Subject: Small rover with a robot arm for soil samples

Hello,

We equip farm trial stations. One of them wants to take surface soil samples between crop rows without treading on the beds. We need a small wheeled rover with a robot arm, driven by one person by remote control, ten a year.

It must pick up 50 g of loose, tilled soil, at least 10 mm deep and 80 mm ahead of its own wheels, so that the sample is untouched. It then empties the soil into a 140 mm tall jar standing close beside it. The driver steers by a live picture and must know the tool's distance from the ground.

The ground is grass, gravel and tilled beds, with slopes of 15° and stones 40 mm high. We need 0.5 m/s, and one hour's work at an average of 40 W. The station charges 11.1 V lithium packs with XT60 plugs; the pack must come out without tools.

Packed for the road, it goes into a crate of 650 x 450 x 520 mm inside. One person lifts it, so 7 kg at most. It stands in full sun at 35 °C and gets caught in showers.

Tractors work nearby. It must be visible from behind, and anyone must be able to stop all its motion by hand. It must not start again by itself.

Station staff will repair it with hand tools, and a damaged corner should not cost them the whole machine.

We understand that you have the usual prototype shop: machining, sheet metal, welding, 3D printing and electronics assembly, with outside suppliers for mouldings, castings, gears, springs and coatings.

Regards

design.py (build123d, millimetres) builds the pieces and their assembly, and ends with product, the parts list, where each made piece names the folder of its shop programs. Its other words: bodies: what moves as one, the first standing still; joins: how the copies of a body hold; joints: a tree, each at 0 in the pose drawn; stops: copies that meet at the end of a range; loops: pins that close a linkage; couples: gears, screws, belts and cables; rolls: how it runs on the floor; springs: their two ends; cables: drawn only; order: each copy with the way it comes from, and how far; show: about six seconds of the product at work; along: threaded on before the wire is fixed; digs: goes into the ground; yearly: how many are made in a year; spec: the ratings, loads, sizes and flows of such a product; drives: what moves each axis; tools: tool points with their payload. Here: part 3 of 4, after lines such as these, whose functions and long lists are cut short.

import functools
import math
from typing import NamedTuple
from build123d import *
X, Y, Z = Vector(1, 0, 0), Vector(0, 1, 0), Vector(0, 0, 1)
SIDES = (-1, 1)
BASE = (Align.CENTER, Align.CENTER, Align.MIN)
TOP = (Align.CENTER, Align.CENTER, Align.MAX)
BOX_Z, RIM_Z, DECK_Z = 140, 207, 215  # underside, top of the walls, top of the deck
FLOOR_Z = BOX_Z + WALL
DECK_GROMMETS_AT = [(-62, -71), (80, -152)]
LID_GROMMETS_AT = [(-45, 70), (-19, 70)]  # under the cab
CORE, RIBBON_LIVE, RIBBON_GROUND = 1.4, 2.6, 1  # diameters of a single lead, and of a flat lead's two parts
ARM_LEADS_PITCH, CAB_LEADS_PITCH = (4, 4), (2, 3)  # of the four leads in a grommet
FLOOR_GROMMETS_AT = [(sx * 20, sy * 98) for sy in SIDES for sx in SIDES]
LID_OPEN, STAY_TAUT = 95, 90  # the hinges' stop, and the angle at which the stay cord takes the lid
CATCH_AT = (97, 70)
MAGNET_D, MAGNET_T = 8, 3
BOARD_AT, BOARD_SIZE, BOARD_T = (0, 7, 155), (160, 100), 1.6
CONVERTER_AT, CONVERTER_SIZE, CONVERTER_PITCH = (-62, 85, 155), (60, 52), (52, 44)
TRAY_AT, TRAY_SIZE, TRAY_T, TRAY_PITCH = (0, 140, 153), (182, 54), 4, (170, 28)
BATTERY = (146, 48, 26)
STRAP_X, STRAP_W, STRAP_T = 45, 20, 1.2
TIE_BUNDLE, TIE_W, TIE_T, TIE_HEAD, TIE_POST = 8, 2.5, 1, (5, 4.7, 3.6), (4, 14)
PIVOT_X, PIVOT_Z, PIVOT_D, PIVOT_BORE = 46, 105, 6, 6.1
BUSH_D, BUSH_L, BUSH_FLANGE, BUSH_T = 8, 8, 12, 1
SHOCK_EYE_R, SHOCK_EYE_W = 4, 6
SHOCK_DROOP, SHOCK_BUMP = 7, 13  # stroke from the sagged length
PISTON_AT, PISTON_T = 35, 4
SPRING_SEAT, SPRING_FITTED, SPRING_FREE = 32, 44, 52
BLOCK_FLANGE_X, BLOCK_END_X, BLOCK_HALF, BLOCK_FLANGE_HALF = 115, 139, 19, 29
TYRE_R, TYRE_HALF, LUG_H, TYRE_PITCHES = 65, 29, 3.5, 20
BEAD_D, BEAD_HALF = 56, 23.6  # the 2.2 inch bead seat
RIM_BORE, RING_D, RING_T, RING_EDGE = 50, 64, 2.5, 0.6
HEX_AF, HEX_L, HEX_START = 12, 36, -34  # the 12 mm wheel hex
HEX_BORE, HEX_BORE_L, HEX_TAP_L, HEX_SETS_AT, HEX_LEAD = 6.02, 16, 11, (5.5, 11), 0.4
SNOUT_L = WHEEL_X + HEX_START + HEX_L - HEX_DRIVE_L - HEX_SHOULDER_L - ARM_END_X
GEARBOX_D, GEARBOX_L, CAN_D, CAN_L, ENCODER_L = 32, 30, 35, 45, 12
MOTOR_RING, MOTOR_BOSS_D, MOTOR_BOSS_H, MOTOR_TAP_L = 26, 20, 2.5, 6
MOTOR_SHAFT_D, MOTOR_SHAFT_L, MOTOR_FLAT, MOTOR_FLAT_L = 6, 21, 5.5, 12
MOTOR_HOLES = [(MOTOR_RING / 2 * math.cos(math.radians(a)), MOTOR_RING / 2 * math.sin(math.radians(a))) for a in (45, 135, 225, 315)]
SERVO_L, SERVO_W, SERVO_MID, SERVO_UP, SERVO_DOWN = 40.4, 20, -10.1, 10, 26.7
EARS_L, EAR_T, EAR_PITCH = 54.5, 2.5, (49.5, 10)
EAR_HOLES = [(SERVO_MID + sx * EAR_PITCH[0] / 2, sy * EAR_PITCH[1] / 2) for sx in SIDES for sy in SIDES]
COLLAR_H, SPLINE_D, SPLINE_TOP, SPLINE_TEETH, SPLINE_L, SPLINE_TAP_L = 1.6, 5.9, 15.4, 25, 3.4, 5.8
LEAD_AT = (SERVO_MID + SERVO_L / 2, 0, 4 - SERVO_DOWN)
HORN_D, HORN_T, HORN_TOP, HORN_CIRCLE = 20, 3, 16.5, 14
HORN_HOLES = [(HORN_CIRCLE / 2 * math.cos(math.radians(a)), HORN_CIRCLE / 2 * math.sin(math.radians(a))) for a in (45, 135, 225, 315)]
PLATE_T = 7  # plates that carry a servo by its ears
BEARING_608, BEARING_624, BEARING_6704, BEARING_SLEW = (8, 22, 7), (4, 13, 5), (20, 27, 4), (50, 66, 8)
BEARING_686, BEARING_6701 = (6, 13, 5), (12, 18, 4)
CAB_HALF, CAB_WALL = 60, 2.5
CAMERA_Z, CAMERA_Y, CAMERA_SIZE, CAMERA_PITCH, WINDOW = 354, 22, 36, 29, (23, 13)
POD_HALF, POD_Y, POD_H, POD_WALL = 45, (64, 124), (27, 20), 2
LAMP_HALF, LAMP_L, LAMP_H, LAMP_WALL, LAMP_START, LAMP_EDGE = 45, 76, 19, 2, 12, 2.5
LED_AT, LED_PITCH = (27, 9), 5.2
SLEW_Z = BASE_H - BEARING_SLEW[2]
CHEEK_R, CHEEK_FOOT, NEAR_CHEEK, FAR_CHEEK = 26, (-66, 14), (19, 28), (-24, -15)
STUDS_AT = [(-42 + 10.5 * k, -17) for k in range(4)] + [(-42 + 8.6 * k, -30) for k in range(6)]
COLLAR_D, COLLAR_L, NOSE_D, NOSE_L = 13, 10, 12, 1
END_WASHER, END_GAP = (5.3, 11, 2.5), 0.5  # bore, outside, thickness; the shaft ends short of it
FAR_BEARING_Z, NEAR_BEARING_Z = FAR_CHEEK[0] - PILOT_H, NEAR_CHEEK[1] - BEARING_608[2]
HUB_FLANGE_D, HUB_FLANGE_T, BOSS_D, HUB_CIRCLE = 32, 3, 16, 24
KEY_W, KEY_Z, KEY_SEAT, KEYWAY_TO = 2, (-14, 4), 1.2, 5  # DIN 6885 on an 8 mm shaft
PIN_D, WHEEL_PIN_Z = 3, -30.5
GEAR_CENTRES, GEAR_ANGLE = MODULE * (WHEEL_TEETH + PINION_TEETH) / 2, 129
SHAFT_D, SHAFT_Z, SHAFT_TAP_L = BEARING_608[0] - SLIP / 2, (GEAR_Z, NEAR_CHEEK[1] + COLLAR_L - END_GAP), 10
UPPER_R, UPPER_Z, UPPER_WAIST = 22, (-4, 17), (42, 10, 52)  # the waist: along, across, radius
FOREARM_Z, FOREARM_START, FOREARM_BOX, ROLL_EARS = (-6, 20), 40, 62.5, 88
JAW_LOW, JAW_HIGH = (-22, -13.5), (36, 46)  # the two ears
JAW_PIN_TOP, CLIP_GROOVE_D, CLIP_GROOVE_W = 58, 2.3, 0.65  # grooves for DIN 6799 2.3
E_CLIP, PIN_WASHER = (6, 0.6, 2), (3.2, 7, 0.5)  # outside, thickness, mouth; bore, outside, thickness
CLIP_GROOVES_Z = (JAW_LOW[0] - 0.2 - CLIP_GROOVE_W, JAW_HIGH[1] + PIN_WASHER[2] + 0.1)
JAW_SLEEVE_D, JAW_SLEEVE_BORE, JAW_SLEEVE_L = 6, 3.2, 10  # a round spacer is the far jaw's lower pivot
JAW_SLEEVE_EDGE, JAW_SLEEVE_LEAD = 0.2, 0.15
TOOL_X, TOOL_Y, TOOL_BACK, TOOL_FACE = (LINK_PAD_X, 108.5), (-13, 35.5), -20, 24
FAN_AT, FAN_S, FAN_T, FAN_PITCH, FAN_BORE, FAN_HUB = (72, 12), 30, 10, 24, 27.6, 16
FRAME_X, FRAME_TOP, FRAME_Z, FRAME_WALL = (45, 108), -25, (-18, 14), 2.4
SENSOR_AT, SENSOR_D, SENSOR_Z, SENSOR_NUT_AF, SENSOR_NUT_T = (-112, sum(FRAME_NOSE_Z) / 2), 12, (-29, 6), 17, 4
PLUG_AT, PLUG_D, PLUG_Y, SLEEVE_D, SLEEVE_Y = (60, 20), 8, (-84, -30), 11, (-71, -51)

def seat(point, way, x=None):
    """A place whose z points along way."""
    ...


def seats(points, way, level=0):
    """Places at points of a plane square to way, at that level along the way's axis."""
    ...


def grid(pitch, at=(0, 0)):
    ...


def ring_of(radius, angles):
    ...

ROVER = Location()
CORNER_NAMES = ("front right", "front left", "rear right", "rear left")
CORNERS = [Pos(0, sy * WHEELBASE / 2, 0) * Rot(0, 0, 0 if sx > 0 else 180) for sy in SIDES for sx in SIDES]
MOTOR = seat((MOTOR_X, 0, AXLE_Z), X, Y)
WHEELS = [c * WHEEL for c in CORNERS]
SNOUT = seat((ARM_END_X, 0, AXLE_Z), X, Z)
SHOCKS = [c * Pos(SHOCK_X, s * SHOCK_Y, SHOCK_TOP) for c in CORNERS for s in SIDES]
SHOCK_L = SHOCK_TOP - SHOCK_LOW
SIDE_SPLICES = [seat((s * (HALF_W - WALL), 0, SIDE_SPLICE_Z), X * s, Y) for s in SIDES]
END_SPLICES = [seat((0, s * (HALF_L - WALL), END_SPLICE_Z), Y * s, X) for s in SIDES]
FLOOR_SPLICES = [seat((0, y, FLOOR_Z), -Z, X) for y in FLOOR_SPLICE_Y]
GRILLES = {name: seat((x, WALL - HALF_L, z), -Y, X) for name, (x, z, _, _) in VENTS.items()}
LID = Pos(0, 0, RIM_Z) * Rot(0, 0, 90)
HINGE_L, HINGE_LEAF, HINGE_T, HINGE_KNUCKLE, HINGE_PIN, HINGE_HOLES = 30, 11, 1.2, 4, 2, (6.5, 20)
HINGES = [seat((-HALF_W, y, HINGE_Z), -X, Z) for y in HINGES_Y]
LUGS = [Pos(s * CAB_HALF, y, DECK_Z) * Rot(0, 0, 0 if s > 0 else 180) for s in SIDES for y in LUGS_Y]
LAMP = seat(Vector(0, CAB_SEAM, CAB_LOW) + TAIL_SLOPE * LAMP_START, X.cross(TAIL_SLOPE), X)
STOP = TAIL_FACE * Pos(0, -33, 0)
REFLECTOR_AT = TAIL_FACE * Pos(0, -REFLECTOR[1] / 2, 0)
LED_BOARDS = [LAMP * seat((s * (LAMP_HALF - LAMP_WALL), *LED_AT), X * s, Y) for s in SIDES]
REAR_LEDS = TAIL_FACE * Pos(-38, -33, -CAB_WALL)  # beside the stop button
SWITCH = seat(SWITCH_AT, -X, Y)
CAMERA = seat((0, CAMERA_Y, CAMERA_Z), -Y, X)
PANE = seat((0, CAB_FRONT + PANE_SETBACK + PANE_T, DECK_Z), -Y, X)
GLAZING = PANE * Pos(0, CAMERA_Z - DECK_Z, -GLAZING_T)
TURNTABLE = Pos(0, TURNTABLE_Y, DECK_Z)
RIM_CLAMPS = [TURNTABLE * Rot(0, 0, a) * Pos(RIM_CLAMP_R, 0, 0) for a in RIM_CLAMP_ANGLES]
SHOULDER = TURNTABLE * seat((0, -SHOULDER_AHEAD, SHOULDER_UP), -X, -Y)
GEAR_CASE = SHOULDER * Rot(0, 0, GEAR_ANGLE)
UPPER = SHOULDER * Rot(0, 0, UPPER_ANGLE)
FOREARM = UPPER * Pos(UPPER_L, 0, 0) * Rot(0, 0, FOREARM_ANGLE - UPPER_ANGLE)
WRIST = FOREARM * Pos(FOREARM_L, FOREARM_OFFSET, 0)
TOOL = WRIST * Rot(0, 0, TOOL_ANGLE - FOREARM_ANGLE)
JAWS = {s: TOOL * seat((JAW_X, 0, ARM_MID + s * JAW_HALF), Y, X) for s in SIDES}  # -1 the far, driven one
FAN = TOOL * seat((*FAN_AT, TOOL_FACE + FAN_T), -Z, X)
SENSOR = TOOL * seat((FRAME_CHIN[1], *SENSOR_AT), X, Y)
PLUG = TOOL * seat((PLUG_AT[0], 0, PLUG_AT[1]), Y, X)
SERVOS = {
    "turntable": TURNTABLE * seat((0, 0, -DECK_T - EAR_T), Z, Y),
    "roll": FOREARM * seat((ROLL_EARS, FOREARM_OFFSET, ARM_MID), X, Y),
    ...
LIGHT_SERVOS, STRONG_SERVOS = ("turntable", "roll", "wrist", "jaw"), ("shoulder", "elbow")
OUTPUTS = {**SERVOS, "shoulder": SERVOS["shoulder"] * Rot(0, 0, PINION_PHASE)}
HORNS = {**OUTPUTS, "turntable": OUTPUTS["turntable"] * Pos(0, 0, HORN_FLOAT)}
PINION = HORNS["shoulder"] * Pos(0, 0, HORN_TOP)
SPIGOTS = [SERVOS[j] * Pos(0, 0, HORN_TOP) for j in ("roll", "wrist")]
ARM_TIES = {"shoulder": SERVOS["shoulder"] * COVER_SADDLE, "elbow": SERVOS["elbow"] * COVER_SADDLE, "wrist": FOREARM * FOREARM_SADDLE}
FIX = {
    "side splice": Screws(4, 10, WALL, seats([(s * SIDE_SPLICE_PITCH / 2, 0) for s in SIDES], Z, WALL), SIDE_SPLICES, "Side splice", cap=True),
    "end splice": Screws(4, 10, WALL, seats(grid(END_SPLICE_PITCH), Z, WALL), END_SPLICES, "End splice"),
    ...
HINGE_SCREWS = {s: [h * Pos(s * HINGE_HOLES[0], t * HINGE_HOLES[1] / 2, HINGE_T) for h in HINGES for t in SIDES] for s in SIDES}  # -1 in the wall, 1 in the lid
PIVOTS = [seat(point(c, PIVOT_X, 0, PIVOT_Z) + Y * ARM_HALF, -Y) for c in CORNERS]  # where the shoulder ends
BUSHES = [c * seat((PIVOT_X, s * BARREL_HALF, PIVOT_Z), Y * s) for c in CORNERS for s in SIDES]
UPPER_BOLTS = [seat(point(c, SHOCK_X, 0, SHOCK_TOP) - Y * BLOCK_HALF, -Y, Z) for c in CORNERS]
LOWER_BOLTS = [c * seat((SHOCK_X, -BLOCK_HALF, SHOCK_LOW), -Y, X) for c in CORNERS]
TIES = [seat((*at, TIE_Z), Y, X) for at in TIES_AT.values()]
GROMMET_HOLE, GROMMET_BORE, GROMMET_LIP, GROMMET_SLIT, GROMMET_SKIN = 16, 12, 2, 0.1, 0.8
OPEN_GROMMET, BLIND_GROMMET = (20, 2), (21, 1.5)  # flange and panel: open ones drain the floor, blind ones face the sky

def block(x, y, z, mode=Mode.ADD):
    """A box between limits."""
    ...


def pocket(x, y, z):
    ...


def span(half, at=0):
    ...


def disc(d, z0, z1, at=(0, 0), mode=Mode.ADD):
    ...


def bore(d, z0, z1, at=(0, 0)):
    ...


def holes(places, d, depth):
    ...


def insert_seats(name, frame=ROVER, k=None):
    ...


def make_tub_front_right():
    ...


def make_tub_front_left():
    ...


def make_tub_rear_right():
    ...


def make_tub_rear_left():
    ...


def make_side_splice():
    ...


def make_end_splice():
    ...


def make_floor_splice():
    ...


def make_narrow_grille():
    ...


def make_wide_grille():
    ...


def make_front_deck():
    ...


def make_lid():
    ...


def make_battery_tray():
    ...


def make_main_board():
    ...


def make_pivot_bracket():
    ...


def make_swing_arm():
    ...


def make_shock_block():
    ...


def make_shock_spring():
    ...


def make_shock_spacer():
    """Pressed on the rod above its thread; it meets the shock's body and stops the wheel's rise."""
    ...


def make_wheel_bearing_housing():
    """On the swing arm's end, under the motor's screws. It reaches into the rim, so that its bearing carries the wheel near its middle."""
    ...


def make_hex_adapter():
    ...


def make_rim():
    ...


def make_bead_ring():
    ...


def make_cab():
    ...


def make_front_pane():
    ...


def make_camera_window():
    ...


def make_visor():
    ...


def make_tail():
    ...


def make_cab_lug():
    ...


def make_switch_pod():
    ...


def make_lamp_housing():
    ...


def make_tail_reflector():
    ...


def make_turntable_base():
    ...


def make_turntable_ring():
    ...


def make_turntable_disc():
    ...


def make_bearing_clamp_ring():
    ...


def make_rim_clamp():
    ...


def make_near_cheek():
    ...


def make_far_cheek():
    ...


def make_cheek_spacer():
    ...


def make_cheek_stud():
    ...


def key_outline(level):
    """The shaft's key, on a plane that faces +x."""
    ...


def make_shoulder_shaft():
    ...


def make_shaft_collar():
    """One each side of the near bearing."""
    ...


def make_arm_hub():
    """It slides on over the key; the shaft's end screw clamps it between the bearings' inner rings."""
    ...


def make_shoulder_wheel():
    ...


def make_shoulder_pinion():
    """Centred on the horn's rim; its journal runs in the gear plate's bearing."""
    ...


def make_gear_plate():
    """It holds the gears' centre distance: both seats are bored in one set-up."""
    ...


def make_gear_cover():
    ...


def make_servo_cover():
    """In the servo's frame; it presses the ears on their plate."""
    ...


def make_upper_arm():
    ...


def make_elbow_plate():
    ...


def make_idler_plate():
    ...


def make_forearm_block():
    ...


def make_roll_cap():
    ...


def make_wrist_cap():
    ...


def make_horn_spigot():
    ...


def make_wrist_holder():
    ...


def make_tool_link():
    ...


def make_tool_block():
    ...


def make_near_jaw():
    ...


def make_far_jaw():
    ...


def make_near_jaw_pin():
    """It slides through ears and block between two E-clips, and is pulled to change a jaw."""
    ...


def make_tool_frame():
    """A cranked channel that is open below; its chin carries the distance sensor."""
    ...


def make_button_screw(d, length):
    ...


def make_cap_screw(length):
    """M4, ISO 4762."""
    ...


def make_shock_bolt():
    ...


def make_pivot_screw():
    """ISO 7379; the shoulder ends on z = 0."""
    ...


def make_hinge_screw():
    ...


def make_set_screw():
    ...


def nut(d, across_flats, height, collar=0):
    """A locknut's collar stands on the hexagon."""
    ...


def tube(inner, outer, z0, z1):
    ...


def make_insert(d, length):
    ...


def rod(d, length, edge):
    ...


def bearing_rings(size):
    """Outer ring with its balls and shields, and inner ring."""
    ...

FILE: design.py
def make_cross_pin():
    """Slotted spring pin ISO 8752, as driven in."""
    wall = 0.6
    with BuildPart() as pin:
        disc(PIN_D, -BOSS_D, 0)
        chamfer(pin.edges().filter_by(GeomType.CIRCLE), wall, wall / 2)
        bore(PIN_D - 2 * wall, -BOSS_D, 0)
        pocket(span(0.18), (-PIN_D, 0), (-BOSS_D, 0))
    return pin.part


def make_shaft_key():
    with BuildPart() as key:
        extrude(key_outline(SHAFT_D / 2 - KEY_SEAT), KEY_W, dir=X)
    return key.part


def make_far_jaw_sleeve():
    with BuildPart() as sleeve:
        Cylinder(JAW_SLEEVE_D / 2, JAW_SLEEVE_L, align=BASE)
        chamfer(sleeve.edges().filter_by(GeomType.CIRCLE), JAW_SLEEVE_EDGE)
        Cylinder(JAW_SLEEVE_BORE / 2, JAW_SLEEVE_L, align=BASE, mode=Mode.SUBTRACT)
        chamfer(sleeve.edges().filter_by(GeomType.CIRCLE).sort_by(SortBy.RADIUS)[:2], JAW_SLEEVE_LEAD)
    return sleeve.part


def make_e_clip():
    outside, thickness, mouth = E_CLIP
    with BuildPart() as clip:
        add(tube(CLIP_GROOVE_D, outside, 0, thickness))
        pocket((0, outside), span(mouth / 2), (0, thickness))
    return clip.part


def make_pivot_bush():
    with BuildPart() as bush:
        disc(BUSH_D, BUSH_T - BUSH_L, 0)
        chamfer(bush.edges().group_by(Axis.Z)[0], 0.4)
        disc(BUSH_FLANGE, 0, BUSH_T)
        bore(PIVOT_D + 0.06, -BUSH_L, BUSH_T)
    return bush.part

def grommet_ring(size, skin=0, leads=()):
    """Split: the plugs pass the bare hole, and the grommet goes round their leads afterwards.
    A blind one's skin is pierced smaller than each lead (x, y, diameter), and is drawn as stretched round it."""
    flange, panel = size
    height = (-panel - GROMMET_LIP, GROMMET_LIP)
    with BuildPart() as grommet:
        disc(flange, 0, GROMMET_LIP)
        disc(flange, height[0], -panel)
        fillet(grommet.edges(), 0.4 * GROMMET_LIP)
        disc(GROMMET_HOLE, -panel, 0)
        bore(GROMMET_BORE, height[0], GROMMET_LIP - skin)
        rims = grommet.edges().filter_by(GeomType.CIRCLE).filter_by(lambda e: math.isclose(e.radius, GROMMET_BORE / 2)).sort_by(Axis.Z)
        fillet(rims[:1] if skin else rims, 0.2 * GROMMET_LIP)
        pocket((min([0] + [x for x, _, _ in leads]), flange), span(GROMMET_SLIT / 2), height)
        for x, y, d in leads:
            bore(d + GROMMET_SLIT, *height, (x, y))
            pocket(span(GROMMET_SLIT / 2, x), span(abs(y) + GROMMET_SLIT / 2), height)
    return grommet.part


def flat_lead(x, y, side):
    ground = Vector(x, y) + side * (RIBBON_LIVE + RIBBON_GROUND) / 2
    return [(x, y, RIBBON_LIVE), (ground.X, ground.Y, RIBBON_GROUND)]


def make_grommet():
    return grommet_ring(OPEN_GROMMET)


def make_arm_grommet():
    return grommet_ring(BLIND_GROMMET, GROMMET_SKIN, [lead for x, y in grid(ARM_LEADS_PITCH) for lead in flat_lead(x, y, Y * math.copysign(1, y))])


def make_shoulder_grommet():
    return grommet_ring(BLIND_GROMMET, GROMMET_SKIN, flat_lead(0, 0, X))


def make_cab_grommet():
    return grommet_ring(BLIND_GROMMET, GROMMET_SKIN, [(x, y, CORE) for x, y in grid(CAB_LEADS_PITCH)])


def hinge_leaf(side):
    """Open flat on z = 0 with the pin along y. The lid's leaf (side 1) has the middle knuckle, whose heel stops on the other leaf."""
    r, third = HINGE_KNUCKLE / 2, HINGE_L / 3
    pin = seat((0, 0, r), Y)
    with BuildPart() as leaf:
        block((side * (r + 0.2), side * HINGE_LEAF), span(HINGE_L / 2), (0, HINGE_T))
        fillet(leaf.edges().filter_by(Axis.Z).group_by(Axis.X)[-1 if side > 0 else 0], 2.5)
        for y in ([0] if side > 0 else [-third, third]):
            reach = span(third / 2 - 0.1 * (side > 0), y)
            block((0, side * (r + 0.2)), reach, (0, HINGE_T))
            with Locations(pin):
                disc(HINGE_KNUCKLE, *reach)
        if side > 0:
            with Locations(Pos(0, 0, r) * Rot(0, LID_OPEN, 0)):
                block((-5, 0), span(third / 2 - 0.1), (HINGE_T - r, 2 * HINGE_T - r))
        with Locations(pin):
            disc(HINGE_PIN + 0.06 * (side > 0), *span(HINGE_L / 2), mode=Mode.SUBTRACT if side > 0 else Mode.ADD)
        holes(seats([(side * HINGE_HOLES[0], t * HINGE_HOLES[1] / 2) for t in SIDES], Z, HINGE_T), 3.1, HINGE_T)
    return leaf.part


def make_shock_body():
    """About its upper eye, hanging along -z."""
    with BuildPart() as body:
        with Locations(seat((0, 0, 0), Y)):
            disc(2 * SHOCK_EYE_R, *span(SHOCK_EYE_W / 2))
        disc(SHOCK_EYE_W - 0.5, -9, -2)
        with BuildSketch(Plane.XY.offset(-17)):  # cap
            RegularPolygon(7, 8, major_radius=False)
        extrude(amount=8)
        disc(12, -56, -17)
        disc(17.5, -SPRING_SEAT, 5 - SPRING_SEAT)  # preload collar
        with BuildSketch(*[Plane.XY.offset(z - SPRING_SEAT) for z in (1.2, 3)]):  # its ribs
            Circle(9)
            Circle(8, mode=Mode.SUBTRACT)
        extrude(amount=0.8, mode=Mode.SUBTRACT)
        bore(10.1, -PISTON_AT - SHOCK_DROOP, PISTON_T - PISTON_AT + SHOCK_BUMP)
        bore(3.06, -56, -PISTON_AT)
        holes([seat((0, SHOCK_EYE_W, 0), Y)], 3.1, 2 * SHOCK_EYE_W)
    return body.part


def make_shock_rod():
    with BuildPart() as shaft:
        disc(10, -PISTON_AT, PISTON_T - PISTON_AT)
        disc(3, -SPRING_SEAT - SPRING_FITTED - 8, -PISTON_AT)
    return shaft.part


def make_shock_rod_end():
    cup = -SPRING_SEAT - SPRING_FITTED
    with BuildPart() as end:
        with Locations(seat((0, 0, -SHOCK_L), Y)):
            disc(2 * SHOCK_EYE_R, *span(SHOCK_EYE_W / 2))
        disc(SHOCK_EYE_W - 0.2, 2 - SHOCK_L, cup)
        with Locations((0, 0, cup - 2)):
            Cone(3.5, 8.5, 4, align=TOP)
        disc(17, cup - 2, cup)
        disc(12.4, cup, cup + 2)
        bore(3, cup - 9, cup + 2)
        holes([seat((0, SHOCK_EYE_W, -SHOCK_L), Y)], 3.1, 2 * SHOCK_EYE_W)
    return end.part


def make_gear_motor():
    end = -GEARBOX_L - CAN_L
    with BuildPart() as motor:
        disc(GEARBOX_D, -GEARBOX_L, 0)
        disc(CAN_D, end, -GEARBOX_L)
        fillet(motor.edges().group_by(Axis.Z)[0], 2)
        disc(CAN_D - 5, end - ENCODER_L, end)  # encoder cap, with the socket for six wires
        disc(MOTOR_BOSS_D, 0, MOTOR_BOSS_H)
        bore(MOTOR_SHAFT_D + 0.06, -MOTOR_TAP_L, MOTOR_BOSS_H)
        holes(seats(MOTOR_HOLES, Z), 3, MOTOR_TAP_L)
    return motor.part


def make_gear_motor_shaft():
    with BuildPart() as shaft:
        disc(MOTOR_SHAFT_D, 0.1 - MOTOR_TAP_L, MOTOR_SHAFT_L)
        chamfer(shaft.edges().group_by(Axis.Z)[-1], 0.5)
        pocket(span(MOTOR_SHAFT_D), (MOTOR_FLAT - MOTOR_SHAFT_D / 2, MOTOR_SHAFT_D), (MOTOR_SHAFT_L - MOTOR_FLAT_L, MOTOR_SHAFT_L))
    return shaft.part


def tyre_body(radius, half, bead_half, bead_r):
    """A balloon section, turned about z."""
    with BuildPart() as body:
        with BuildSketch(Plane.XZ):
            with BuildLine():
                flank = [(RING_D / 2 + 0.5, bead_half), (44, half), (radius - 9, half - 3.5), (radius - 2, half - 13)]
                Spline(*flank, (radius, 0), *[(r, -z) for r, z in reversed(flank)])
                Polyline((flank[0][0], -bead_half), (bead_r, -bead_half), (bead_r, bead_half), flank[0])
            make_face()
        revolve(axis=Axis.Z)
    return body.part


def tyre_cavity():
    return tyre_body(TYRE_R - LUG_H - 2.5, TYRE_HALF - 4.5, BEAD_HALF - 2.5, BEAD_D / 2)


def make_tyre():
    step, carcass_r = 360 / TYRE_PITCHES, TYRE_R - LUG_H
    crown = lambda z: TYRE_R - (z / 11.3) ** 2
    with BuildPart() as lugs:  # one pitch of the tread
        for z, phase in ((0, 0), (-7.5, 0.5), (7.5, 0.5), (-14.5, 0), (14.5, 0)):
            with BuildSketch(Plane(Rot(0, 0, step * phase) * seat((crown(z), 0, z), Vector(1, 0, z / 64), Y))):
                RegularPolygon(5.6, 6)
                scale(by=(1.15, 0.82, 1))
            extrude(amount=-LUG_H - 1)
        for s in SIDES:
            shoulder = [(62.6, 18.6), (58.6, 24.6), (52, 28), (47, TYRE_HALF), (47, 25), (57, 16)]
            short = [(60.4, 21.6), (57.4, 25), (53.5, 27), (52, 22.5), (57, 16)]
            rib = [(35.5, 26.4), (39, 28.2), (44.5, TYRE_HALF), (44.5, 25), (35.5, 23)]
            for outline, phase, width in ((shoulder, 0.5, 8.5), (short, 0, 4.5), (rib, 0, 4), (rib, 0.5, 2.4)):
                with BuildSketch(Plane.XZ.rotated((0, 0, step * phase))):
                    Polygon(*[(r, s * z) for r, z in outline[::s]], align=None)
                extrude(amount=width / 2, both=True)
    with BuildPart() as tyre:
        add(tyre_body(carcass_r, TYRE_HALF - 2, BEAD_HALF, BEAD_D / 2))
        add([lug.rotate(Axis.Z, step * k) for k in range(TYRE_PITCHES) for lug in lugs.part.solids()])
        add(tyre_cavity(), mode=Mode.SUBTRACT)
    return tyre.part


def make_tyre_foam():
    return tyre_body(TYRE_R - LUG_H - 2.7, TYRE_HALF - 4.7, BEAD_HALF - 2.7, BEAD_D / 2)


@functools.cache
def make_servo_case():
    with BuildPart() as case:
        block(span(SERVO_L / 2, SERVO_MID), span(SERVO_W / 2), (-SERVO_DOWN, SERVO_UP))
        fillet(case.edges().filter_by(Axis.Z), 1)
        with BuildSketch(Plane.XY.offset(-3), Plane.XY.offset(7 - SERVO_DOWN)):  # seams between lid, middle and floor
            with Locations((SERVO_MID, 0)):
                Rectangle(SERVO_L + 1, SERVO_W + 1)
                Rectangle(SERVO_L - 0.6, SERVO_W - 0.6, mode=Mode.SUBTRACT)
        extrude(amount=0.4, mode=Mode.SUBTRACT)
        with BuildSketch():
            with Locations((SERVO_MID, 0)):
                RectangleRounded(EARS_L, SERVO_W, 1.6)
            with Locations(EAR_HOLES):
                Circle(1.65, mode=Mode.SUBTRACT)  # the eyelets' bore
        extrude(amount=EAR_T)
        disc(13, SERVO_UP, SERVO_UP + COLLAR_H)
        disc(10, SERVO_UP, SERVO_UP + COLLAR_H, (-8, 0))
        bore(SPLINE_D + 0.1, SERVO_UP - 1, SERVO_UP + COLLAR_H)
        holes(seats(grid((SERVO_L - 5, SERVO_W - 5), (SERVO_MID, 0)), -Z, -SERVO_DOWN), 3, 1)  # case screws
        with Locations(LEAD_AT):
            Box(3, 4.5, 2.8, mode=Mode.SUBTRACT)
    return case.part


def spline_outline():
    with BuildSketch() as outline:
        Circle(SPLINE_D / 2)
        with PolarLocations(SPLINE_D / 2, SPLINE_TEETH):
            Rectangle(0.6, 0.3, mode=Mode.SUBTRACT)
    return outline.sketch


@functools.cache
def make_servo_output():
    with BuildPart() as output:
        disc(SPLINE_D, SERVO_UP - 1, SPLINE_TOP - SPLINE_L)
        extrude(Pos(0, 0, SPLINE_TOP - SPLINE_L) * spline_outline(), SPLINE_L, dir=Z)
        bore(3, SPLINE_TOP - SPLINE_TAP_L, SPLINE_TOP)
    return output.part


def make_servo_horn():
    with BuildPart() as horn:
        disc(HORN_D, HORN_TOP - HORN_T, HORN_TOP)
        disc(9, SERVO_UP + COLLAR_H + 0.5, HORN_TOP)
        extrude(Pos(0, 0, SPLINE_TOP - SPLINE_L) * spline_outline(), SPLINE_L, dir=Z, mode=Mode.SUBTRACT)
        bore(3.2, SPLINE_TOP, HORN_TOP)
        holes(seats(HORN_HOLES, Z, HORN_TOP), 3, HORN_T)
    return horn.part


def make_fan_frame():
    """Its outlet, with the struts, lies on z = 0."""
    with BuildPart() as frame:
        with BuildSketch():
            RectangleRounded(FAN_S, FAN_S, 2.5)
            Circle(FAN_BORE / 2, mode=Mode.SUBTRACT)
            with GridLocations(FAN_PITCH, FAN_PITCH, 2, 2):
                Circle(1.6, mode=Mode.SUBTRACT)
        extrude(amount=FAN_T)
        disc(FAN_HUB, 0, 1.8)
        with PolarLocations(FAN_BORE / 2 - 3, 4, 20):
            Box(7, 2, 1.8, align=BASE)
        disc(3, 0, 7)
    return frame.part


def make_fan_rotor():
    with BuildPart() as rotor:
        with Locations((0, 0, 5.8)):
            with PolarLocations(FAN_HUB / 2 + 2, 7):
                Box(6, 7.5, 0.7, rotation=(42, 0, 0))
        disc(FAN_HUB, 2.2, FAN_T - 0.5)
        bore(3.06, 2.2, 7)
    return rotor.part


def make_battery():
    with BuildPart() as pack:
        Box(*BATTERY, align=BASE)
        fillet(pack.edges().filter_by(Axis.X), 2)
    return pack.part


def make_battery_strap():
    height = TRAY_T + BATTERY[2]
    with BuildPart() as strap:
        with BuildSketch(Plane.YZ):
            with Locations((0, height / 2)):
                RectangleRounded(BATTERY[1] + 2 * STRAP_T, height + 2 * STRAP_T, STRAP_T)
                Rectangle(BATTERY[1], height, mode=Mode.SUBTRACT)
        extrude(amount=STRAP_W / 2, both=True)
    return strap.part


def make_cable_tie():
    """Drawn shut round its bundle, which lies along z."""
    length, width, height = TIE_HEAD
    with BuildPart() as tie:
        disc(TIE_BUNDLE + 2 * TIE_T, *span(TIE_W / 2))
        block(span(length / 2), (-TIE_BUNDLE / 2 - height, 0), span(width / 2))
        bore(TIE_BUNDLE, *span(width))
    return tie.part


def make_servo_converter():
    with BuildPart() as module:
        block(span(CONVERTER_SIZE[0] / 2), span(CONVERTER_SIZE[1] / 2), (0, BOARD_T))
        for s in SIDES:
            block(span(4, s * 25), span(6), (BOARD_T, 12))  # screw terminals
            block(span(18), span(6, s * 20), (BOARD_T, 22))  # heat sinks
            for t in SIDES:
                disc(8, BOARD_T, 13, (s * 15, t * 5))
        disc(18, BOARD_T, 12)
        for x in range(-14, 15, 4):
            pocket(span(1, x), span(CONVERTER_SIZE[1] / 2), (14, 22))
        holes(seats(grid(CONVERTER_PITCH), Z, BOARD_T), 3.2, BOARD_T)
    return module.part


def make_camera():
    with BuildPart() as module:
        block(span(CAMERA_SIZE / 2), span(CAMERA_SIZE / 2), (0, BOARD_T))
        block(span(8), span(8), (BOARD_T, 8))
        disc(14, 8, 21)
        bore(8, 20, 21)
        block(span(8), span(10), (-3, 0))
        holes(seats(grid((CAMERA_PITCH,) * 2), Z, BOARD_T), 3.2, BOARD_T)
    return module.part


def make_led_cluster():
    with BuildPart() as module:
        block(span(9), span(7.5), (-1.6, 0))
        for at in ring_of(LED_PITCH, range(0, 360, 90)):
            disc(3, 0, LAMP_WALL + 1.4, at)
        fillet(module.edges().group_by(Axis.Z)[-1], 1.2)
    return module.part


def make_main_switch():
    with BuildPart() as switch:
        disc(14, 0, 2)
        chamfer(switch.edges().group_by(Axis.Z)[-1], 0.8)
        disc(9, 2, 4.5)
        disc(12, -16, 0)
        for s in SIDES:
            block(span(1.4), span(0.25, s * 3), (-21, -16))
    return switch.part


def make_stop_body():
    with BuildPart() as body:
        disc(20, 0, 5)
        fillet(body.edges().group_by(Axis.Z)[-1], 1.2)
        disc(16, -10, 0)
        block(span(5.5), span(5.5), (-28, -10))  # contact block
        for s in SIDES:
            block(span(1.4), span(0.25, s * 3.5), (-34, -28))
        bore(13.2, 0, 5)
    return body.part


def make_stop_head():
    with BuildPart() as head:
        disc(30, 13, 27)
        fillet(head.edges().group_by(Axis.Z)[-1], 7)
        disc(13.1, 4, 13)
    return head.part


def make_distance_sensor():
    with BuildPart() as sensor:
        disc(SENSOR_D, *SENSOR_Z)
        chamfer(sensor.edges().filter_by(GeomType.CIRCLE), 0.6)
        bore(8, SENSOR_Z[1] - 1.5, SENSOR_Z[1])  # the lens lies back in the barrel
    return sensor.part


def make_tool_plug():
    with BuildPart() as plug:
        disc(PLUG_D, *PLUG_Y)
        chamfer(plug.edges().filter_by(GeomType.CIRCLE), 1.5)
        with BuildSketch(*[Plane.XY.offset(PLUG_Y[1] - 4 - 2.5 * k) for k in range(4)]):  # ribs of the strain relief
            Circle(PLUG_D)
            Circle(PLUG_D / 2 - 0.8, mode=Mode.SUBTRACT)
        extrude(amount=-1, mode=Mode.SUBTRACT)
    return plug.part


def make_plug_sleeve():
    with BuildPart() as sleeve:
        disc(SLEEVE_D, *SLEEVE_Y)
        chamfer(sleeve.edges().filter_by(GeomType.CIRCLE), 0.8)
        bore(PLUG_D, *SLEEVE_Y)
    return sleeve.part


# ---------------------------------------------------------------- assembly
def screw_places(d, length, joints=FIX, cap=False):
    return [place for name in joints if (*FIX[name][:2], FIX[name].cap) == (d, length, cap) for place in FIX[name].places()]


def insert_places(d, length, joints=FIX):
    return [place for name in joints if (FIX[name].d, FIX[name].insert) == (d, length) for place in insert_seats(name)]


SLEW = TURNTABLE * Pos(0, 0, SLEW_Z)
SHOULDER_BEARINGS = [SHOULDER * Pos(0, 0, z) for z in (NEAR_BEARING_Z, FAR_BEARING_Z)]
COLLARS = [UPPER * Pos(0, 0, NEAR_CHEEK[1]), UPPER * seat((0, 0, NEAR_BEARING_Z), -Z)]
PINION_BEARING = GEAR_CASE * Pos(GEAR_CENTRES, 0, FAR_CHEEK[0] - BEARING_686[2])
WRIST_BEARINGS = [place * Pos(0, 0, z) for place in SPIGOTS for z in (0, BEARING_6704[2])]
WHEEL_BEARINGS = [c * SNOUT * Pos(0, 0, SNOUT_L - BEARING_6701[2]) for c in CORNERS]
IDLER = FOREARM * Pos(0, 0, FOREARM_Z[0] - PLATE_T)
IDLER_SLEEVE = (4.2, 6, BEARING_624[2], UPPER_Z[0] - FOREARM_Z[0] + PLATE_T)  # bore, outside, from, to
CROSS_PIN = UPPER * seat((0, -BOSS_D / 2, WHEEL_PIN_Z), -Y, Z)
E_CLIPS = [JAWS[1] * Pos(0, 0, z + (CLIP_GROOVE_W - E_CLIP[1]) / 2) * Rot(0, 0, 90) for z in CLIP_GROOVES_Z]
MAGNETS = [Pos(*CATCH_AT, RIM_Z - MAGNET_T), Pos(*CATCH_AT, RIM_Z)]
SET_SCREWS = [w * seat((MOTOR_FLAT - MOTOR_SHAFT_D / 2 + 4, 0, HEX_START + z), X) for w in WHEELS for z in HEX_SETS_AT]

if __name__ == "__main__":
    bracket, swing_arm, shock_block = make_pivot_bracket(), make_swing_arm(), make_shock_block()
    side_splice, end_splice, floor_splice = make_side_splice(), make_end_splice(), make_floor_splice()
    bush, pivot_screw, grommet, strap = make_pivot_bush(), make_pivot_screw(), make_grommet(), make_battery_strap()
    cable_tie, cab_grommet, e_clip = make_cable_tie(), make_cab_grommet(), make_e_clip()
    shock_body, shock_rod, rod_end, spring = make_shock_body(), make_shock_rod(), make_shock_rod_end(), make_shock_spring()
    shock_spacer = make_shock_spacer()
    motor, motor_shaft, adapter = make_gear_motor(), make_gear_motor_shaft(), make_hex_adapter()
    rim, bead_ring, tyre, foam = make_rim(), make_bead_ring(), make_tyre(), make_tyre_foam()
    wall_leaf, lid_leaf, lug, leds = hinge_leaf(-1), hinge_leaf(1), make_cab_lug(), make_led_cluster()
    rim_clamp, stud, spigot = make_rim_clamp(), make_cheek_stud(), make_horn_spigot()
    servo_cover, horn = make_servo_cover(), make_servo_horn()
    shock_bolt, hinge_screw, set_screw = make_shock_bolt(), make_hinge_screw(), make_set_screw()
    locknut_m3, locknut_m5, washer = nut(3, 5.5, 2.4, 1.6), nut(5, 8, 4.7, 1.5), tube(5.3, 10, 0, 1)
    sensor_nut, magnet = nut(SENSOR_D, SENSOR_NUT_AF, SENSOR_NUT_T), rod(MAGNET_D, MAGNET_T, 0.15)
    housing, collar = make_wheel_bearing_housing(), make_shaft_collar()
    wheel_bearing, pinion_bearing = map(bearing_rings, (BEARING_6701, BEARING_686))
    slew, shoulder_bearing, idler, wrist_bearing = map(bearing_rings, (BEARING_SLEW, BEARING_608, BEARING_624, BEARING_6704))
    assembly = Compound(children=[
        ROVER * make_tub_front_right(),  # Tub front right-1
        ROVER * make_tub_front_left(),  # Tub front left-1
        ROVER * make_tub_rear_right(),  # Tub rear right-1
        ROVER * make_tub_rear_left(),  # Tub rear left-1
        *[place * side_splice for place in SIDE_SPLICES],  # Side splice
        *[place * end_splice for place in END_SPLICES],  # End splice
        *[place * floor_splice for place in FLOOR_SPLICES],  # Floor splice
        GRILLES["narrow"] * make_narrow_grille(),  # Narrow grille-1
        GRILLES["wide"] * make_wide_grille(),  # Wide grille-1
        ROVER * make_front_deck(),  # Front deck-1
        LID * make_lid(),  # Lid-1
        *[place * wall_leaf for place in HINGES],  # Hinge wall leaf
        *[place * lid_leaf for place in HINGES],  # Hinge lid leaf
        *[place * hinge_screw for s in SIDES for place in HINGE_SCREWS[s]],  # Hinge screw
        *[place * magnet for place in MAGNETS],  # Magnet
        *[Pos(*at, FLOOR_Z) * grommet for at in FLOOR_GROMMETS_AT],  # Grommet
        Pos(*DECK_GROMMETS_AT[0], DECK_Z) * make_arm_grommet(),  # Arm grommet-1
        Pos(*DECK_GROMMETS_AT[1], DECK_Z) * make_shoulder_grommet(),  # Shoulder grommet-1
        *[Pos(*at, DECK_Z) * cab_grommet for at in LID_GROMMETS_AT],  # Cab grommet
        *[place * cable_tie for place in TIES + list(ARM_TIES.values())],  # Cable tie
        Pos(BOARD_AT) * make_main_board(),  # Main board-1
        Pos(CONVERTER_AT) * make_servo_converter(),  # Servo converter-1
        Pos(TRAY_AT) * make_battery_tray(),  # Battery tray-1
        Pos(TRAY_AT) * Pos(0, 0, TRAY_T) * make_battery(),  # Battery-1
        *[Pos(TRAY_AT) * Pos(s * STRAP_X, 0, 0) * strap for s in SIDES],  # Battery strap
        *[place * bracket for place in CORNERS],  # Pivot bracket
        *[place * bush for place in BUSHES],  # Pivot bush
        *[place * swing_arm for place in CORNERS],  # Swing arm
        *[place * pivot_screw for place in PIVOTS],  # Pivot screw
        *[place * Rot(180, 0, 0) * washer for place in PIVOTS],  # Pivot washer
        *[place * Pos(0, 0, -1) * Rot(180, 0, 0) * locknut_m5 for place in PIVOTS],  # Pivot locknut
        *[place * shock_block for place in CORNERS],  # Shock block
        *[place * shock_body for place in SHOCKS],  # Shock body
        *[place * shock_rod for place in SHOCKS],  # Shock rod
        *[place * rod_end for place in SHOCKS],  # Shock rod end
        *[place * Pos(0, 0, -SPRING_SEAT - SPRING_FITTED) * spring for place in SHOCKS],  # Shock spring
        *[place * Pos(0, 0, 2 - SPRING_SEAT - SPRING_FITTED) * shock_spacer for place in SHOCKS],  # Shock spacer
        *[place * shock_bolt for place in UPPER_BOLTS + LOWER_BOLTS],  # Shock bolt
        *[place * Pos(0, 0, -2 * BLOCK_HALF) * Rot(180, 0, 0) * locknut_m3 for place in UPPER_BOLTS + LOWER_BOLTS],  # Shock locknut
        *[corner * MOTOR * motor for corner in CORNERS],  # Gear motor
        *[corner * MOTOR * motor_shaft for corner in CORNERS],  # Gear motor shaft
        *[corner * SNOUT * housing for corner in CORNERS],  # Wheel bearing housing
        *[place * wheel_bearing[0] for place in WHEEL_BEARINGS],  # Wheel bearing outer ring
        *[place * wheel_bearing[1] for place in WHEEL_BEARINGS],  # Wheel bearing inner ring
        *[place * Pos(0, 0, HEX_START) * Rot(0, 0, -90) * adapter for place in WHEELS],  # Hex adapter
        *[place * set_screw for place in SET_SCREWS],  # Set screw
        *[place * rim for place in WHEELS],  # Rim
        *[place * seat((0, 0, s * BEAD_HALF), Z * s) * bead_ring for place in WHEELS for s in SIDES],  # Bead ring
        *[place * tyre for place in WHEELS],  # Tyre
        *[place * foam for place in WHEELS],  # Tyre foam
        ROVER * make_cab(),  # Cab-1
        *[place * lug for place in LUGS],  # Cab lug
        PANE * make_front_pane(),  # Front pane-1
        GLAZING * make_camera_window(),  # Camera window-1
        PANE * make_visor(),  # Visor-1
        CAMERA * make_camera(),  # Camera-1
        ROVER * make_switch_pod(),  # Switch pod-1
        SWITCH * make_main_switch(),  # Main switch-1
        SWITCH * Pos(0, 0, -POD_WALL - 2) * nut(12, 14, 2),  # Switch nut-1
        ROVER * make_tail(),  # Tail-1
        STOP * make_stop_body(),  # Stop button body-1
        STOP * make_stop_head(),  # Stop button head-1
        STOP * Pos(0, 0, -CAB_WALL - 3) * nut(16, 19, 3),  # Stop button nut-1
        LAMP * make_lamp_housing(),  # Lamp housing-1
        *[place * leds for place in LED_BOARDS],  # LED cluster
        REAR_LEDS * leds,  # Rear LED cluster-1
        REFLECTOR_AT * make_tail_reflector(),  # Tail reflector-1
        TURNTABLE * make_turntable_base(),  # Turntable base-1
        TURNTABLE * make_turntable_ring(),  # Turntable ring-1
        TURNTABLE * make_turntable_disc(),  # Turntable disc-1
        TURNTABLE * make_bearing_clamp_ring(),  # Bearing clamp ring-1
        *[place * rim_clamp for place in RIM_CLAMPS],  # Rim clamp
        SLEW * slew[0],  # Turntable bearing outer ring-1
        SLEW * slew[1],  # Turntable bearing inner ring-1
        SHOULDER * make_near_cheek(),  # Near cheek-1
        SHOULDER * make_far_cheek(),  # Far cheek-1
        SHOULDER * make_cheek_spacer(),  # Cheek spacer-1
        *[SHOULDER * Pos(*at, NEAR_CHEEK[1]) * stud for at in STUDS_AT],  # Cheek stud
        *[place * shoulder_bearing[0] for place in SHOULDER_BEARINGS],  # Shoulder bearing outer ring
        *[place * shoulder_bearing[1] for place in SHOULDER_BEARINGS],  # Shoulder bearing inner ring
        UPPER * make_shoulder_shaft(),  # Shoulder shaft-1
        UPPER * make_shaft_key(),  # Shaft key-1
        *[place * collar for place in COLLARS],  # Shaft collar
        COLLARS[0] * Pos(0, 0, COLLAR_L) * tube(*END_WASHER[:2], 0, END_WASHER[2]),  # Shaft washer-1
        UPPER * make_arm_hub(),  # Arm hub-1
        UPPER * make_shoulder_wheel(),  # Shoulder wheel-1
        CROSS_PIN * make_cross_pin(),  # Cross pin-1
        PINION_BEARING * pinion_bearing[0],  # Pinion bearing outer ring-1
        PINION_BEARING * pinion_bearing[1],  # Pinion bearing inner ring-1
        PINION * make_shoulder_pinion(),  # Shoulder pinion-1
        GEAR_CASE * make_gear_plate(),  # Gear plate-1
        GEAR_CASE * make_gear_cover(),  # Gear cover-1
        *[SERVOS[joint] * make_servo_case() for joint in LIGHT_SERVOS],  # Servo
        *[OUTPUTS[joint] * make_servo_output() for joint in LIGHT_SERVOS],  # Servo output
        *[SERVOS[joint] * make_servo_case() for joint in STRONG_SERVOS],  # Strong servo
        *[OUTPUTS[joint] * make_servo_output() for joint in STRONG_SERVOS],  # Strong servo output
        *[SERVOS[joint] * servo_cover for joint in STRONG_SERVOS],  # Servo cover
        *[place * horn for place in HORNS.values()],  # Servo horn
        UPPER * make_upper_arm(),  # Upper arm-1
        FOREARM * make_elbow_plate(),  # Elbow plate-1
        FOREARM * make_idler_plate(),  # Idler plate-1
        IDLER * idler[0],  # Idler bearing outer ring-1
        IDLER * idler[1],  # Idler bearing inner ring-1
        IDLER * tube(*IDLER_SLEEVE),  # Idler sleeve-1
        FOREARM * make_forearm_block(),  # Forearm block-1
        SERVOS["roll"] * make_roll_cap(),  # Roll cap-1
        SERVOS["wrist"] * make_wrist_cap(),  # Wrist cap-1
        *[place * wrist_bearing[0] for place in WRIST_BEARINGS],  # Wrist bearing outer ring
        *[place * wrist_bearing[1] for place in WRIST_BEARINGS],  # Wrist bearing inner ring
        *[place * spigot for place in SPIGOTS],  # Horn spigot
        WRIST * make_wrist_holder(),  # Wrist holder-1
        TOOL * make_tool_link(),  # Tool link-1
        TOOL * make_tool_block(),  # Tool block-1
        JAWS[1] * make_near_jaw(),  # Near jaw-1
        JAWS[-1] * make_far_jaw(),  # Far jaw-1

        JAWS[-1] * Pos(0, 0, TOOL_Y[0] - JAW_SLEEVE_L) * make_far_jaw_sleeve(),  # Far jaw sleeve-1
        JAWS[1] * make_near_jaw_pin(),  # Near jaw pin-1
        JAWS[1] * Pos(0, 0, JAW_HIGH[1]) * tube(*PIN_WASHER[:2], 0, PIN_WASHER[2]),  # Jaw pin washer-1
        *[place * e_clip for place in E_CLIPS],  # Jaw pin clip
        TOOL * make_tool_frame(),  # Tool frame-1
        FAN * make_fan_frame(),  # Fan frame-1
        FAN * make_fan_rotor(),  # Fan rotor-1
        SENSOR * make_distance_sensor(),  # Distance sensor-1
        *[SENSOR * Pos(0, 0, z) * sensor_nut for z in (0, -FRAME_WALL - SENSOR_NUT_T)],  # Sensor nut
        PLUG * make_tool_plug(),  # Tool plug-1
        PLUG * make_plug_sleeve(),  # Tool plug sleeve-1
        *[place * make_button_screw(3, 6) for place in screw_places(3, 6)],  # Screw M3x6
        *[place * make_button_screw(3, 8) for place in screw_places(3, 8)],  # Screw M3x8
        *[place * make_button_screw(3, 10) for place in screw_places(3, 10)],  # Screw M3x10
        *[place * make_button_screw(3, 12) for place in screw_places(3, 12)],  # Screw M3x12
        *[place * make_button_screw(3, 14) for place in screw_places(3, 14)],  # Screw M3x14
        *[place * make_button_screw(3, 16) for place in screw_places(3, 16)],  # Screw M3x16
        *[place * make_button_screw(3, 20) for place in screw_places(3, 20)],  # Screw M3x20
        *[place * make_button_screw(3, 35) for place in screw_places(3, 35)],  # Screw M3x35
        *[place * make_button_screw(4, 10) for place in screw_places(4, 10)],  # Screw M4x10
        *[place * make_button_screw(4, 16) for place in screw_places(4, 16)],  # Screw M4x16
        *[place * make_button_screw(5, 10) for place in screw_places(5, 10)],  # Screw M5x10
        *[place * make_cap_screw(10) for place in screw_places(4, 10, cap=True)],  # Cap screw M4x10
        *[place * make_cap_screw(16) for place in screw_places(4, 16, cap=True)],  # Cap screw M4x16
        *[place * make_insert(3, 4) for place in insert_places(3, 4)],  # Insert M3x4
        *[place * make_insert(3, 6) for place in insert_places(3, 6)],  # Insert M3x6
        *[place * make_insert(4, 6) for place in insert_places(4, 6)],  # Insert M4x6
    ])


# ---------------------------------------------------------------- names of the copies
def one(*pieces):
    return [f"{piece}-1" for piece in pieces]


def nth(k, *pieces, each=1):
    """The copies of the kth corner, shock or joint, counted from 0."""
    return [f"{piece}-{k * each + n + 1}" for piece in pieces for n in range(each)]


def fasteners(name, k, piece, before):
    count, frames = len(FIX[name].seats), len(FIX[name].frames)
    numbers = range(count * frames) if k is None else range(k * count, (k + 1) * count)
    return [f"{piece}-{before + n + 1}" for n in numbers]


def joints_before(name):
    return list(FIX)[:list(FIX).index(name)]


def screws(name, k=None):
    return fasteners(name, k, FIX[name].piece, len(screw_places(*FIX[name][:2], joints_before(name), FIX[name].cap)))


def inserts(name, k=None):
    d, length = FIX[name].d, FIX[name].insert
    return fasteners(name, k, f"Insert M{d}x{length}", len(insert_places(d, length, joints_before(name))))


def fastened(*names):
    """The screws and inserts of these joints."""
    return [copy for name in names for copy in screws(name) + (inserts(name) if FIX[name].insert else [])]


def quarter_at(x, y):
    return f"Tub {'front' if y < 0 else 'rear'} {'right' if x < 0 else 'left'}-1"


def insert_joins(name):
    host, frames = FIX[name].host, range(len(FIX[name].frames))
    return [[copy, quarter_at(place.position.X, place.position.Y) if host == "Tub" else f"{host}-{k + 1 if host in REPEATED_HOSTS else 1}", "press"]
            for k in frames for copy, place in zip(inserts(name, k), insert_seats(name, ROVER, k))]


def servo(joint):
    """Its case and its output."""
    kind, joints = ("Servo", LIGHT_SERVOS) if joint in LIGHT_SERVOS else ("Strong servo", STRONG_SERVOS)
    return nth(joints.index(joint), kind, f"{kind} output")


def horn_of(joint):
    return nth(list(HORNS).index(joint), "Servo horn")


def output_side(joint):
    return servo(joint)[1:] + horn_of(joint) + [copy for name in (f"{joint} spline", f"{joint} horn") if name in FIX for copy in screws(name)]


def rings(bearing, k=0):
    return nth(k, f"{bearing} bearing outer ring", f"{bearing} bearing inner ring")


def xyz(v):
    return [round(c, 4) for c in v]


REPEATED_HOSTS = ("Side splice", "End splice", "Floor splice", "Pivot bracket", "Cab lug")
SHOCK_NAMES = [f"{corner} shock {n}" for corner in CORNER_NAMES for n in (1, 2)]
STUDS, CABLE_TIES = nth(0, "Cheek stud", each=len(STUDS_AT)), nth(0, "Cable tie", each=len(TIES) + len(ARM_TIES))
SHOULDER_TIE, ELBOW_TIE, WRIST_TIE = CABLE_TIES[len(TIES):]
FLOOR_GROMMETS, DECK_GROMMETS, LID_GROMMETS = nth(0, "Grommet", each=4), one("Arm grommet", "Shoulder grommet"), nth(0, "Cab grommet", each=2)


# ---------------------------------------------------------------- pieces
def made(material, finish, *names):
    return {name: {"folder": name.lower().replace(" ", "_"), "material": material, "finish": finish} for name in names}


def bought(name, material, finish, grams, *threads, **more):
    return {"bought": name, "material": material, "finish": finish, "grams": grams, **({"threads": list(threads)} if threads else {}), **more}


def thread(male, d, pitch, z0, z1, at=(0, 0)):
    return {"male": male, "d": d, "pitch": pitch, "from": xyz((*at, z0)), "to": xyz((*at, z1))}


GREY, BLACK, RED = "#2f3133 plastic", "#17181a plastic", "#c8262c plastic"
GEAR_MOTOR = "planetary gear motor 32 mm, 51 to 1, 12 V, 110 rpm, 0.5 N m at 1.2 A, Hall encoder, suppression capacitors"
SERVO = "digital servo 40 x 20, metal gears, potentiometer, 6.8 V, 2.2 A at stall, 270 deg, 2 N m"
STRONG_SERVO = "digital servo 40 x 20, steel gears, potentiometer, 6.8 V, 2.8 A at stall, 270 deg, 3.2 N m"
SHOCK = "oil shock absorber for 1/10 crawlers, 100 between the eyes, 20 stroke"
HINGE = "stop hinge 30 x 22, antique brass, stops at 95 degrees"
STOP_BUTTON = "emergency stop switch, short body for a 16 mm hole, 30 mm mushroom, twist release, 1 NC, 3 A"
SLEW_BEARING = "thin section bearing 50 x 66 x 8, four-point, 5 kN"
WRIST_BEARING = "thin section bearing 6704 2RS, 20 x 27 x 4, radial, 1.4 kN"
WHEEL_BEARING = "thin section bearing 6701 2RS, 12 x 18 x 4, radial, 0.9 kN"
ELBOW_BEARING = "ball bearing 624 2RS, 4 x 13 x 5, radial, 1.3 kN"
JOURNAL_BEARING = "ball bearing 686 2RS, 6 x 13 x 5, radial, 1.1 kN"
TOOL_FAN = "axial fan 30 x 30 x 10, 5 V, 7 m3/h"
TOOL_PLUG = "in-line circular connector, 8 mm across, 6 poles, keyed, 3 A"
CUP_Z = -SPRING_SEAT - SPRING_FITTED
SPLINE_THREAD = thread(False, 3, 0.5, SPLINE_TOP, SPLINE_TOP - SPLINE_TAP_L)

PIECES = {
    **made("PETG", GREY, "Tub front right", "Tub front left", "Tub rear right", "Tub rear left", "Side splice", "End splice", "Floor splice",
           "Battery tray", "Cab", "Tail", "Turntable base", "Turntable disc", "Bearing clamp ring", "Near cheek", "Far cheek", "Gear cover",
           "Servo cover", "Tool frame"),
    **made("PETG", BLACK, "Swing arm", "Shock block", "Shock spacer", "Switch pod", "Rim clamp", "Elbow plate", "Idler plate", "Forearm block", "Roll cap",
           "Tool link", "Tool block", "Cheek spacer"),
    **made("PETG", RED, "Narrow grille", "Wide grille", "Front deck", "Lid", "Pivot bracket", "Rim", "Cab lug", "Lamp housing", "Tail reflector",
           "Turntable ring", "Cheek stud", "Upper arm", "Wrist holder", "Wrist cap", "Near jaw", "Far jaw"),
    **made("acrylic", "#08080a plastic", "Front pane", "Visor"),
    **made("acrylic", "clear", "Camera window"),
    **made("aluminium 6061-T6", "aluminium", "Bead ring", "Arm hub", "Horn spigot", "Wheel bearing housing"),
    **made("aluminium 7075-T6", "aluminium", "Shoulder wheel"),
    **made("aluminium 6061-T6", "black anodised", "Gear plate", "Shaft collar"),
    **made("brass C360", "brass", "Hex adapter", "Shoulder pinion"),
    **made("stainless steel 303", "stainless steel", "Shoulder shaft", "Near jaw pin"),
    **made("spring steel", "blackened steel", "Shock spring"),
    **made("FR4", "green", "Main board"),
    "Gear motor": bought(GEAR_MOTOR, "steel", "#55585a paint", 250, *[thread(False, 3, 0.5, 0, -MOTOR_TAP_L, at) for at in MOTOR_HOLES]),
    "Gear motor shaft": bought(GEAR_MOTOR, "steel", "steel", 8),
    "Servo": bought(SERVO, "plastic", BLACK, 58.8),
    "Servo output": bought(SERVO, "steel", "steel", 1.2, SPLINE_THREAD),
    "Strong servo": bought(STRONG_SERVO, "plastic", BLACK, 63.8),
    "Strong servo output": bought(STRONG_SERVO, "steel", "steel", 1.2, SPLINE_THREAD),
    "Servo horn": bought("servo disc horn 20 mm, 25 teeth, 4 x M3 on 14", "aluminium", "aluminium", 2.5,
                         *[thread(False, 3, 0.5, HORN_TOP, HORN_TOP - HORN_T, at) for at in HORN_HOLES]),
    "Shock body": bought(SHOCK, "aluminium", "#141416 paint", 13),
    "Shock rod": bought(SHOCK, "stainless steel", "stainless steel", 4, thread(True, 3, 0.5, CUP_Z + 2, CUP_Z - 8)),
    "Shock rod end": bought("shock rod end with spring cup, M3", "PA6", BLACK, 1.5, thread(False, 3, 0.5, CUP_Z + 2, CUP_Z - 9)),
    "Tyre": bought("crawler tyre 2.2 inch, 130 x 58", "rubber", "#2a2a2b rubber", 135),
    "Tyre foam": bought("foam insert for a 2.2 inch tyre", "foam", "grey foam", 14),
    "Pivot bush": bought("flanged plain bush 6 x 8 x 8, flange 12, plastic", "acetal (POM)", BLACK, 0.4),
    "Pivot screw": bought("shoulder screw 6 x 60, M5, ISO 7379, stainless A2", "stainless steel", "stainless steel", 17, thread(True, 5, 0.8, -0.5, -9.5)),
    "Hinge wall leaf": bought(HINGE, "brass", "#5d5546 paint", 6),
    "Hinge lid leaf": bought(HINGE, "brass", "#5d5546 paint", 4),
    "Grommet": bought("split rubber grommet for a 16 mm hole, 16 x 12, 2 mm panel", "rubber", "black rubber", 1.15, flexible=True),
    **{name: bought("rubber grommet, blind, for a 16 mm hole, 16 x 12, 1.5 mm panel", "rubber", "black rubber", 1.5, flexible=True)
       for name in ("Arm grommet", "Shoulder grommet", "Cab grommet")},
    "Cable tie": bought("cable tie 2.5 x 100, nylon, 80 N", "pa66", "black nylon", 0.3, flexible=True),
    "Battery": bought("lithium polymer pack 11.1 V 5 Ah, 25 A, with protection board and thermistor, XT60 plug", "lithium polymer", "blue plastic", 390),
    "Battery strap": bought("hook and loop strap 20 x 250", "webbing", "black fabric", 4, flexible=True),
    "Servo converter": bought("step-down converter module 60 x 52, 300 W, 8 to 40 V in, 6.8 V 20 A out", "FR4", "green", 85),
    "Camera": bought("wireless camera module 36 x 36, 5 V 0.3 A, M12 lens", "FR4", BLACK, 14),
    "LED cluster": bought("lamp module of four 3 mm LEDs with resistors, 5 V 40 mA", "FR4", "#ffe9c8 plastic", 2),
    "Rear LED cluster": bought("lamp module of four 3 mm red LEDs with resistors, 5 V 40 mA", "FR4", RED, 2),
    "Main switch": bought("latching push switch 12 mm, 36 V 2 A", "stainless steel", "blackened steel", 9, thread(True, 12, 0.75, 0, -16)),
    "Switch nut": bought("panel nut M12 x 0.75", "brass", "nickel", 1, thread(False, 12, 0.75, 0, 2)),
    "Stop button body": bought(STOP_BUTTON, "plastic", BLACK, 12, thread(True, 16, 1, 0, -10)),
    "Stop button head": bought(STOP_BUTTON, "plastic", RED, 6),
    "Stop button nut": bought("panel nut M16 x 1", "PA6", BLACK, 1, thread(False, 16, 1, 0, 3)),
    "Distance sensor": bought("optical distance sensor M12, 5 V 20 mA, 20 to 300 mm, analogue 0 to 3 V", "brass", "nickel", 16, thread(True, SENSOR_D, 1, *reversed(SENSOR_Z))),
    "Sensor nut": bought("sensor nut M12 x 1", "brass", "nickel", 4, thread(False, SENSOR_D, 1, 0, SENSOR_NUT_T)),
    "Fan frame": bought(TOOL_FAN, "plastic", BLACK, 5.2),
    "Fan rotor": bought(TOOL_FAN, "plastic", BLACK, 3.6),
    "Tool plug": bought(TOOL_PLUG, "PA6", BLACK, 5),
    "Tool plug sleeve": bought(TOOL_PLUG, "PA6", "#2a6fd6 plastic", 1),
    "Turntable bearing outer ring": bought(SLEW_BEARING, "bearing steel", "steel", 44),
    "Turntable bearing inner ring": bought(SLEW_BEARING, "bearing steel", "steel", 18),
    "Wrist bearing outer ring": bought(WRIST_BEARING, "bearing steel", "steel", 4),
    "Wrist bearing inner ring": bought(WRIST_BEARING, "bearing steel", "steel", 2),
    "Wheel bearing outer ring": bought(WHEEL_BEARING, "bearing steel", "steel", 2.2),
    "Wheel bearing inner ring": bought(WHEEL_BEARING, "bearing steel", "steel", 1),
    "Idler bearing outer ring": bought(ELBOW_BEARING, "bearing steel", "steel", 2.4),
    "Idler bearing inner ring": bought(ELBOW_BEARING, "bearing steel", "steel", 0.8),
    "Pinion bearing outer ring": bought(JOURNAL_BEARING, "bearing steel", "steel", 2),
    "Pinion bearing inner ring": bought(JOURNAL_BEARING, "bearing steel", "steel", 0.7),
    "Shaft washer": bought("thick washer M5, 5.3 x 11 x 2.5, stainless A2", "stainless steel", "stainless steel", 1.4),
    "Shaft key": bought("parallel key DIN 6885 A 2 x 2 x 18", "stainless steel", "stainless steel", 0.55),
    "Far jaw sleeve": bought("aluminium round spacer M3 x 10, plain, outside 6", "aluminium", "aluminium", 0.55),
    "Cross pin": bought("slotted spring pin ISO 8752 3 x 16, heavy duty, 6.32 kN", "spring steel", "oiled spring steel", 0.528, flexible=True),
    "Idler sleeve": bought("round spacer M4 x 4, bore 4.2, outside 6, aluminium", "aluminium", "aluminium", 0.2),
    "Shock bolt": {"bought": "ISO4762 M3x45", "finish": "stainless steel"},
    "Jaw pin clip": {"bought": "DIN6799 2.3", "finish": "stainless steel"},
    "Jaw pin washer": {"bought": "ISO7089 M3", "finish": "stainless steel"},
    "Shoulder bearing outer ring": {"bought": "BEARING 608", "finish": "black rubber"},  # sealed both sides
    **{name: {"bought": size} for size, names in {
        "BEARING 608": ("Shoulder bearing inner ring",),
        "MAGNET 8x3": ("Magnet",),
        "ISO10511 M3": ("Shock locknut",), "ISO7040 M5": ("Pivot locknut",),
        "ISO7089 M5": ("Pivot washer",), "ISO4026 M4x4": ("Set screw",), "TAPPING 2.9x9.5": ("Hinge screw",)}.items() for name in names},
    **{s.piece: {"bought": f"{'ISO4762' if s.cap else 'ISO7380'} M{s.d}x{s.length}", "finish": "stainless steel"} for s in FIX.values()},
    **{f"Insert M{s.d}x{s.insert}": {"bought": f"INSERT M{s.d}x{s.insert}"} for s in FIX.values() if s.insert}}

# ---------------------------------------------------------------- bodies and joins
BODIES = {
    "chassis": one("Tub front right"),
    "lid": one("Lid", "Cab", "Front pane", "Camera window", "Visor", "Camera", "Switch pod", "Main switch", "Switch nut", "Tail", "Stop button body", "Stop button head",
               "Stop button nut", "Lamp housing", "Tail reflector", "Rear LED cluster") + nth(0, "Hinge lid leaf", "LED cluster", each=2) + nth(1, "Hinge screw", each=4)
    + nth(0, "Cab lug", each=4) + nth(1, "Magnet") + LID_GROMMETS + fastened("lug foot", "lug", "tail", "camera", "pod", "lamp"),
    "turret": one("Turntable disc", "Bearing clamp ring", "Turntable bearing inner ring", "Near cheek", "Far cheek", "Cheek spacer", "Gear plate", "Gear cover", "Servo cover",
                  "Pinion bearing outer ring") + STUDS + [SHOULDER_TIE] + nth(0, "Shoulder bearing outer ring", each=2) + output_side("turntable") + servo("shoulder")[:1]
    + fastened("clamp ring", "near cheek", "far cheek", "spacer", "gear plate", "gear cover", "shoulder ears"),
    "pinion": one("Shoulder pinion", "Pinion bearing inner ring") + output_side("shoulder"),
    "upper arm": one("Upper arm", "Arm hub", "Shoulder shaft", "Shaft key", "Shaft washer", "Shoulder wheel", "Cross pin", "Idler bearing inner ring", "Idler sleeve")
    + nth(0, "Shaft collar", "Shoulder bearing inner ring", each=2) + output_side("elbow") + fastened("hub", "shaft end", "idler"),
    "forearm": one("Elbow plate", "Idler plate", "Forearm block", "Roll cap", "Idler bearing outer ring") + nth(0, "Wrist bearing outer ring", each=2) + nth(1, "Servo cover")
    + [ELBOW_TIE, WRIST_TIE] + servo("elbow")[:1] + servo("roll")[:1] + fastened("elbow plate", "idler plate", "elbow ears", "roll ears"),
    "wrist": one("Wrist holder", "Wrist cap", "Horn spigot") + nth(0, "Wrist bearing inner ring", each=2) + nth(1, "Wrist bearing outer ring", each=2) + output_side("roll")
    + servo("wrist")[:1] + fastened("wrist ears"),
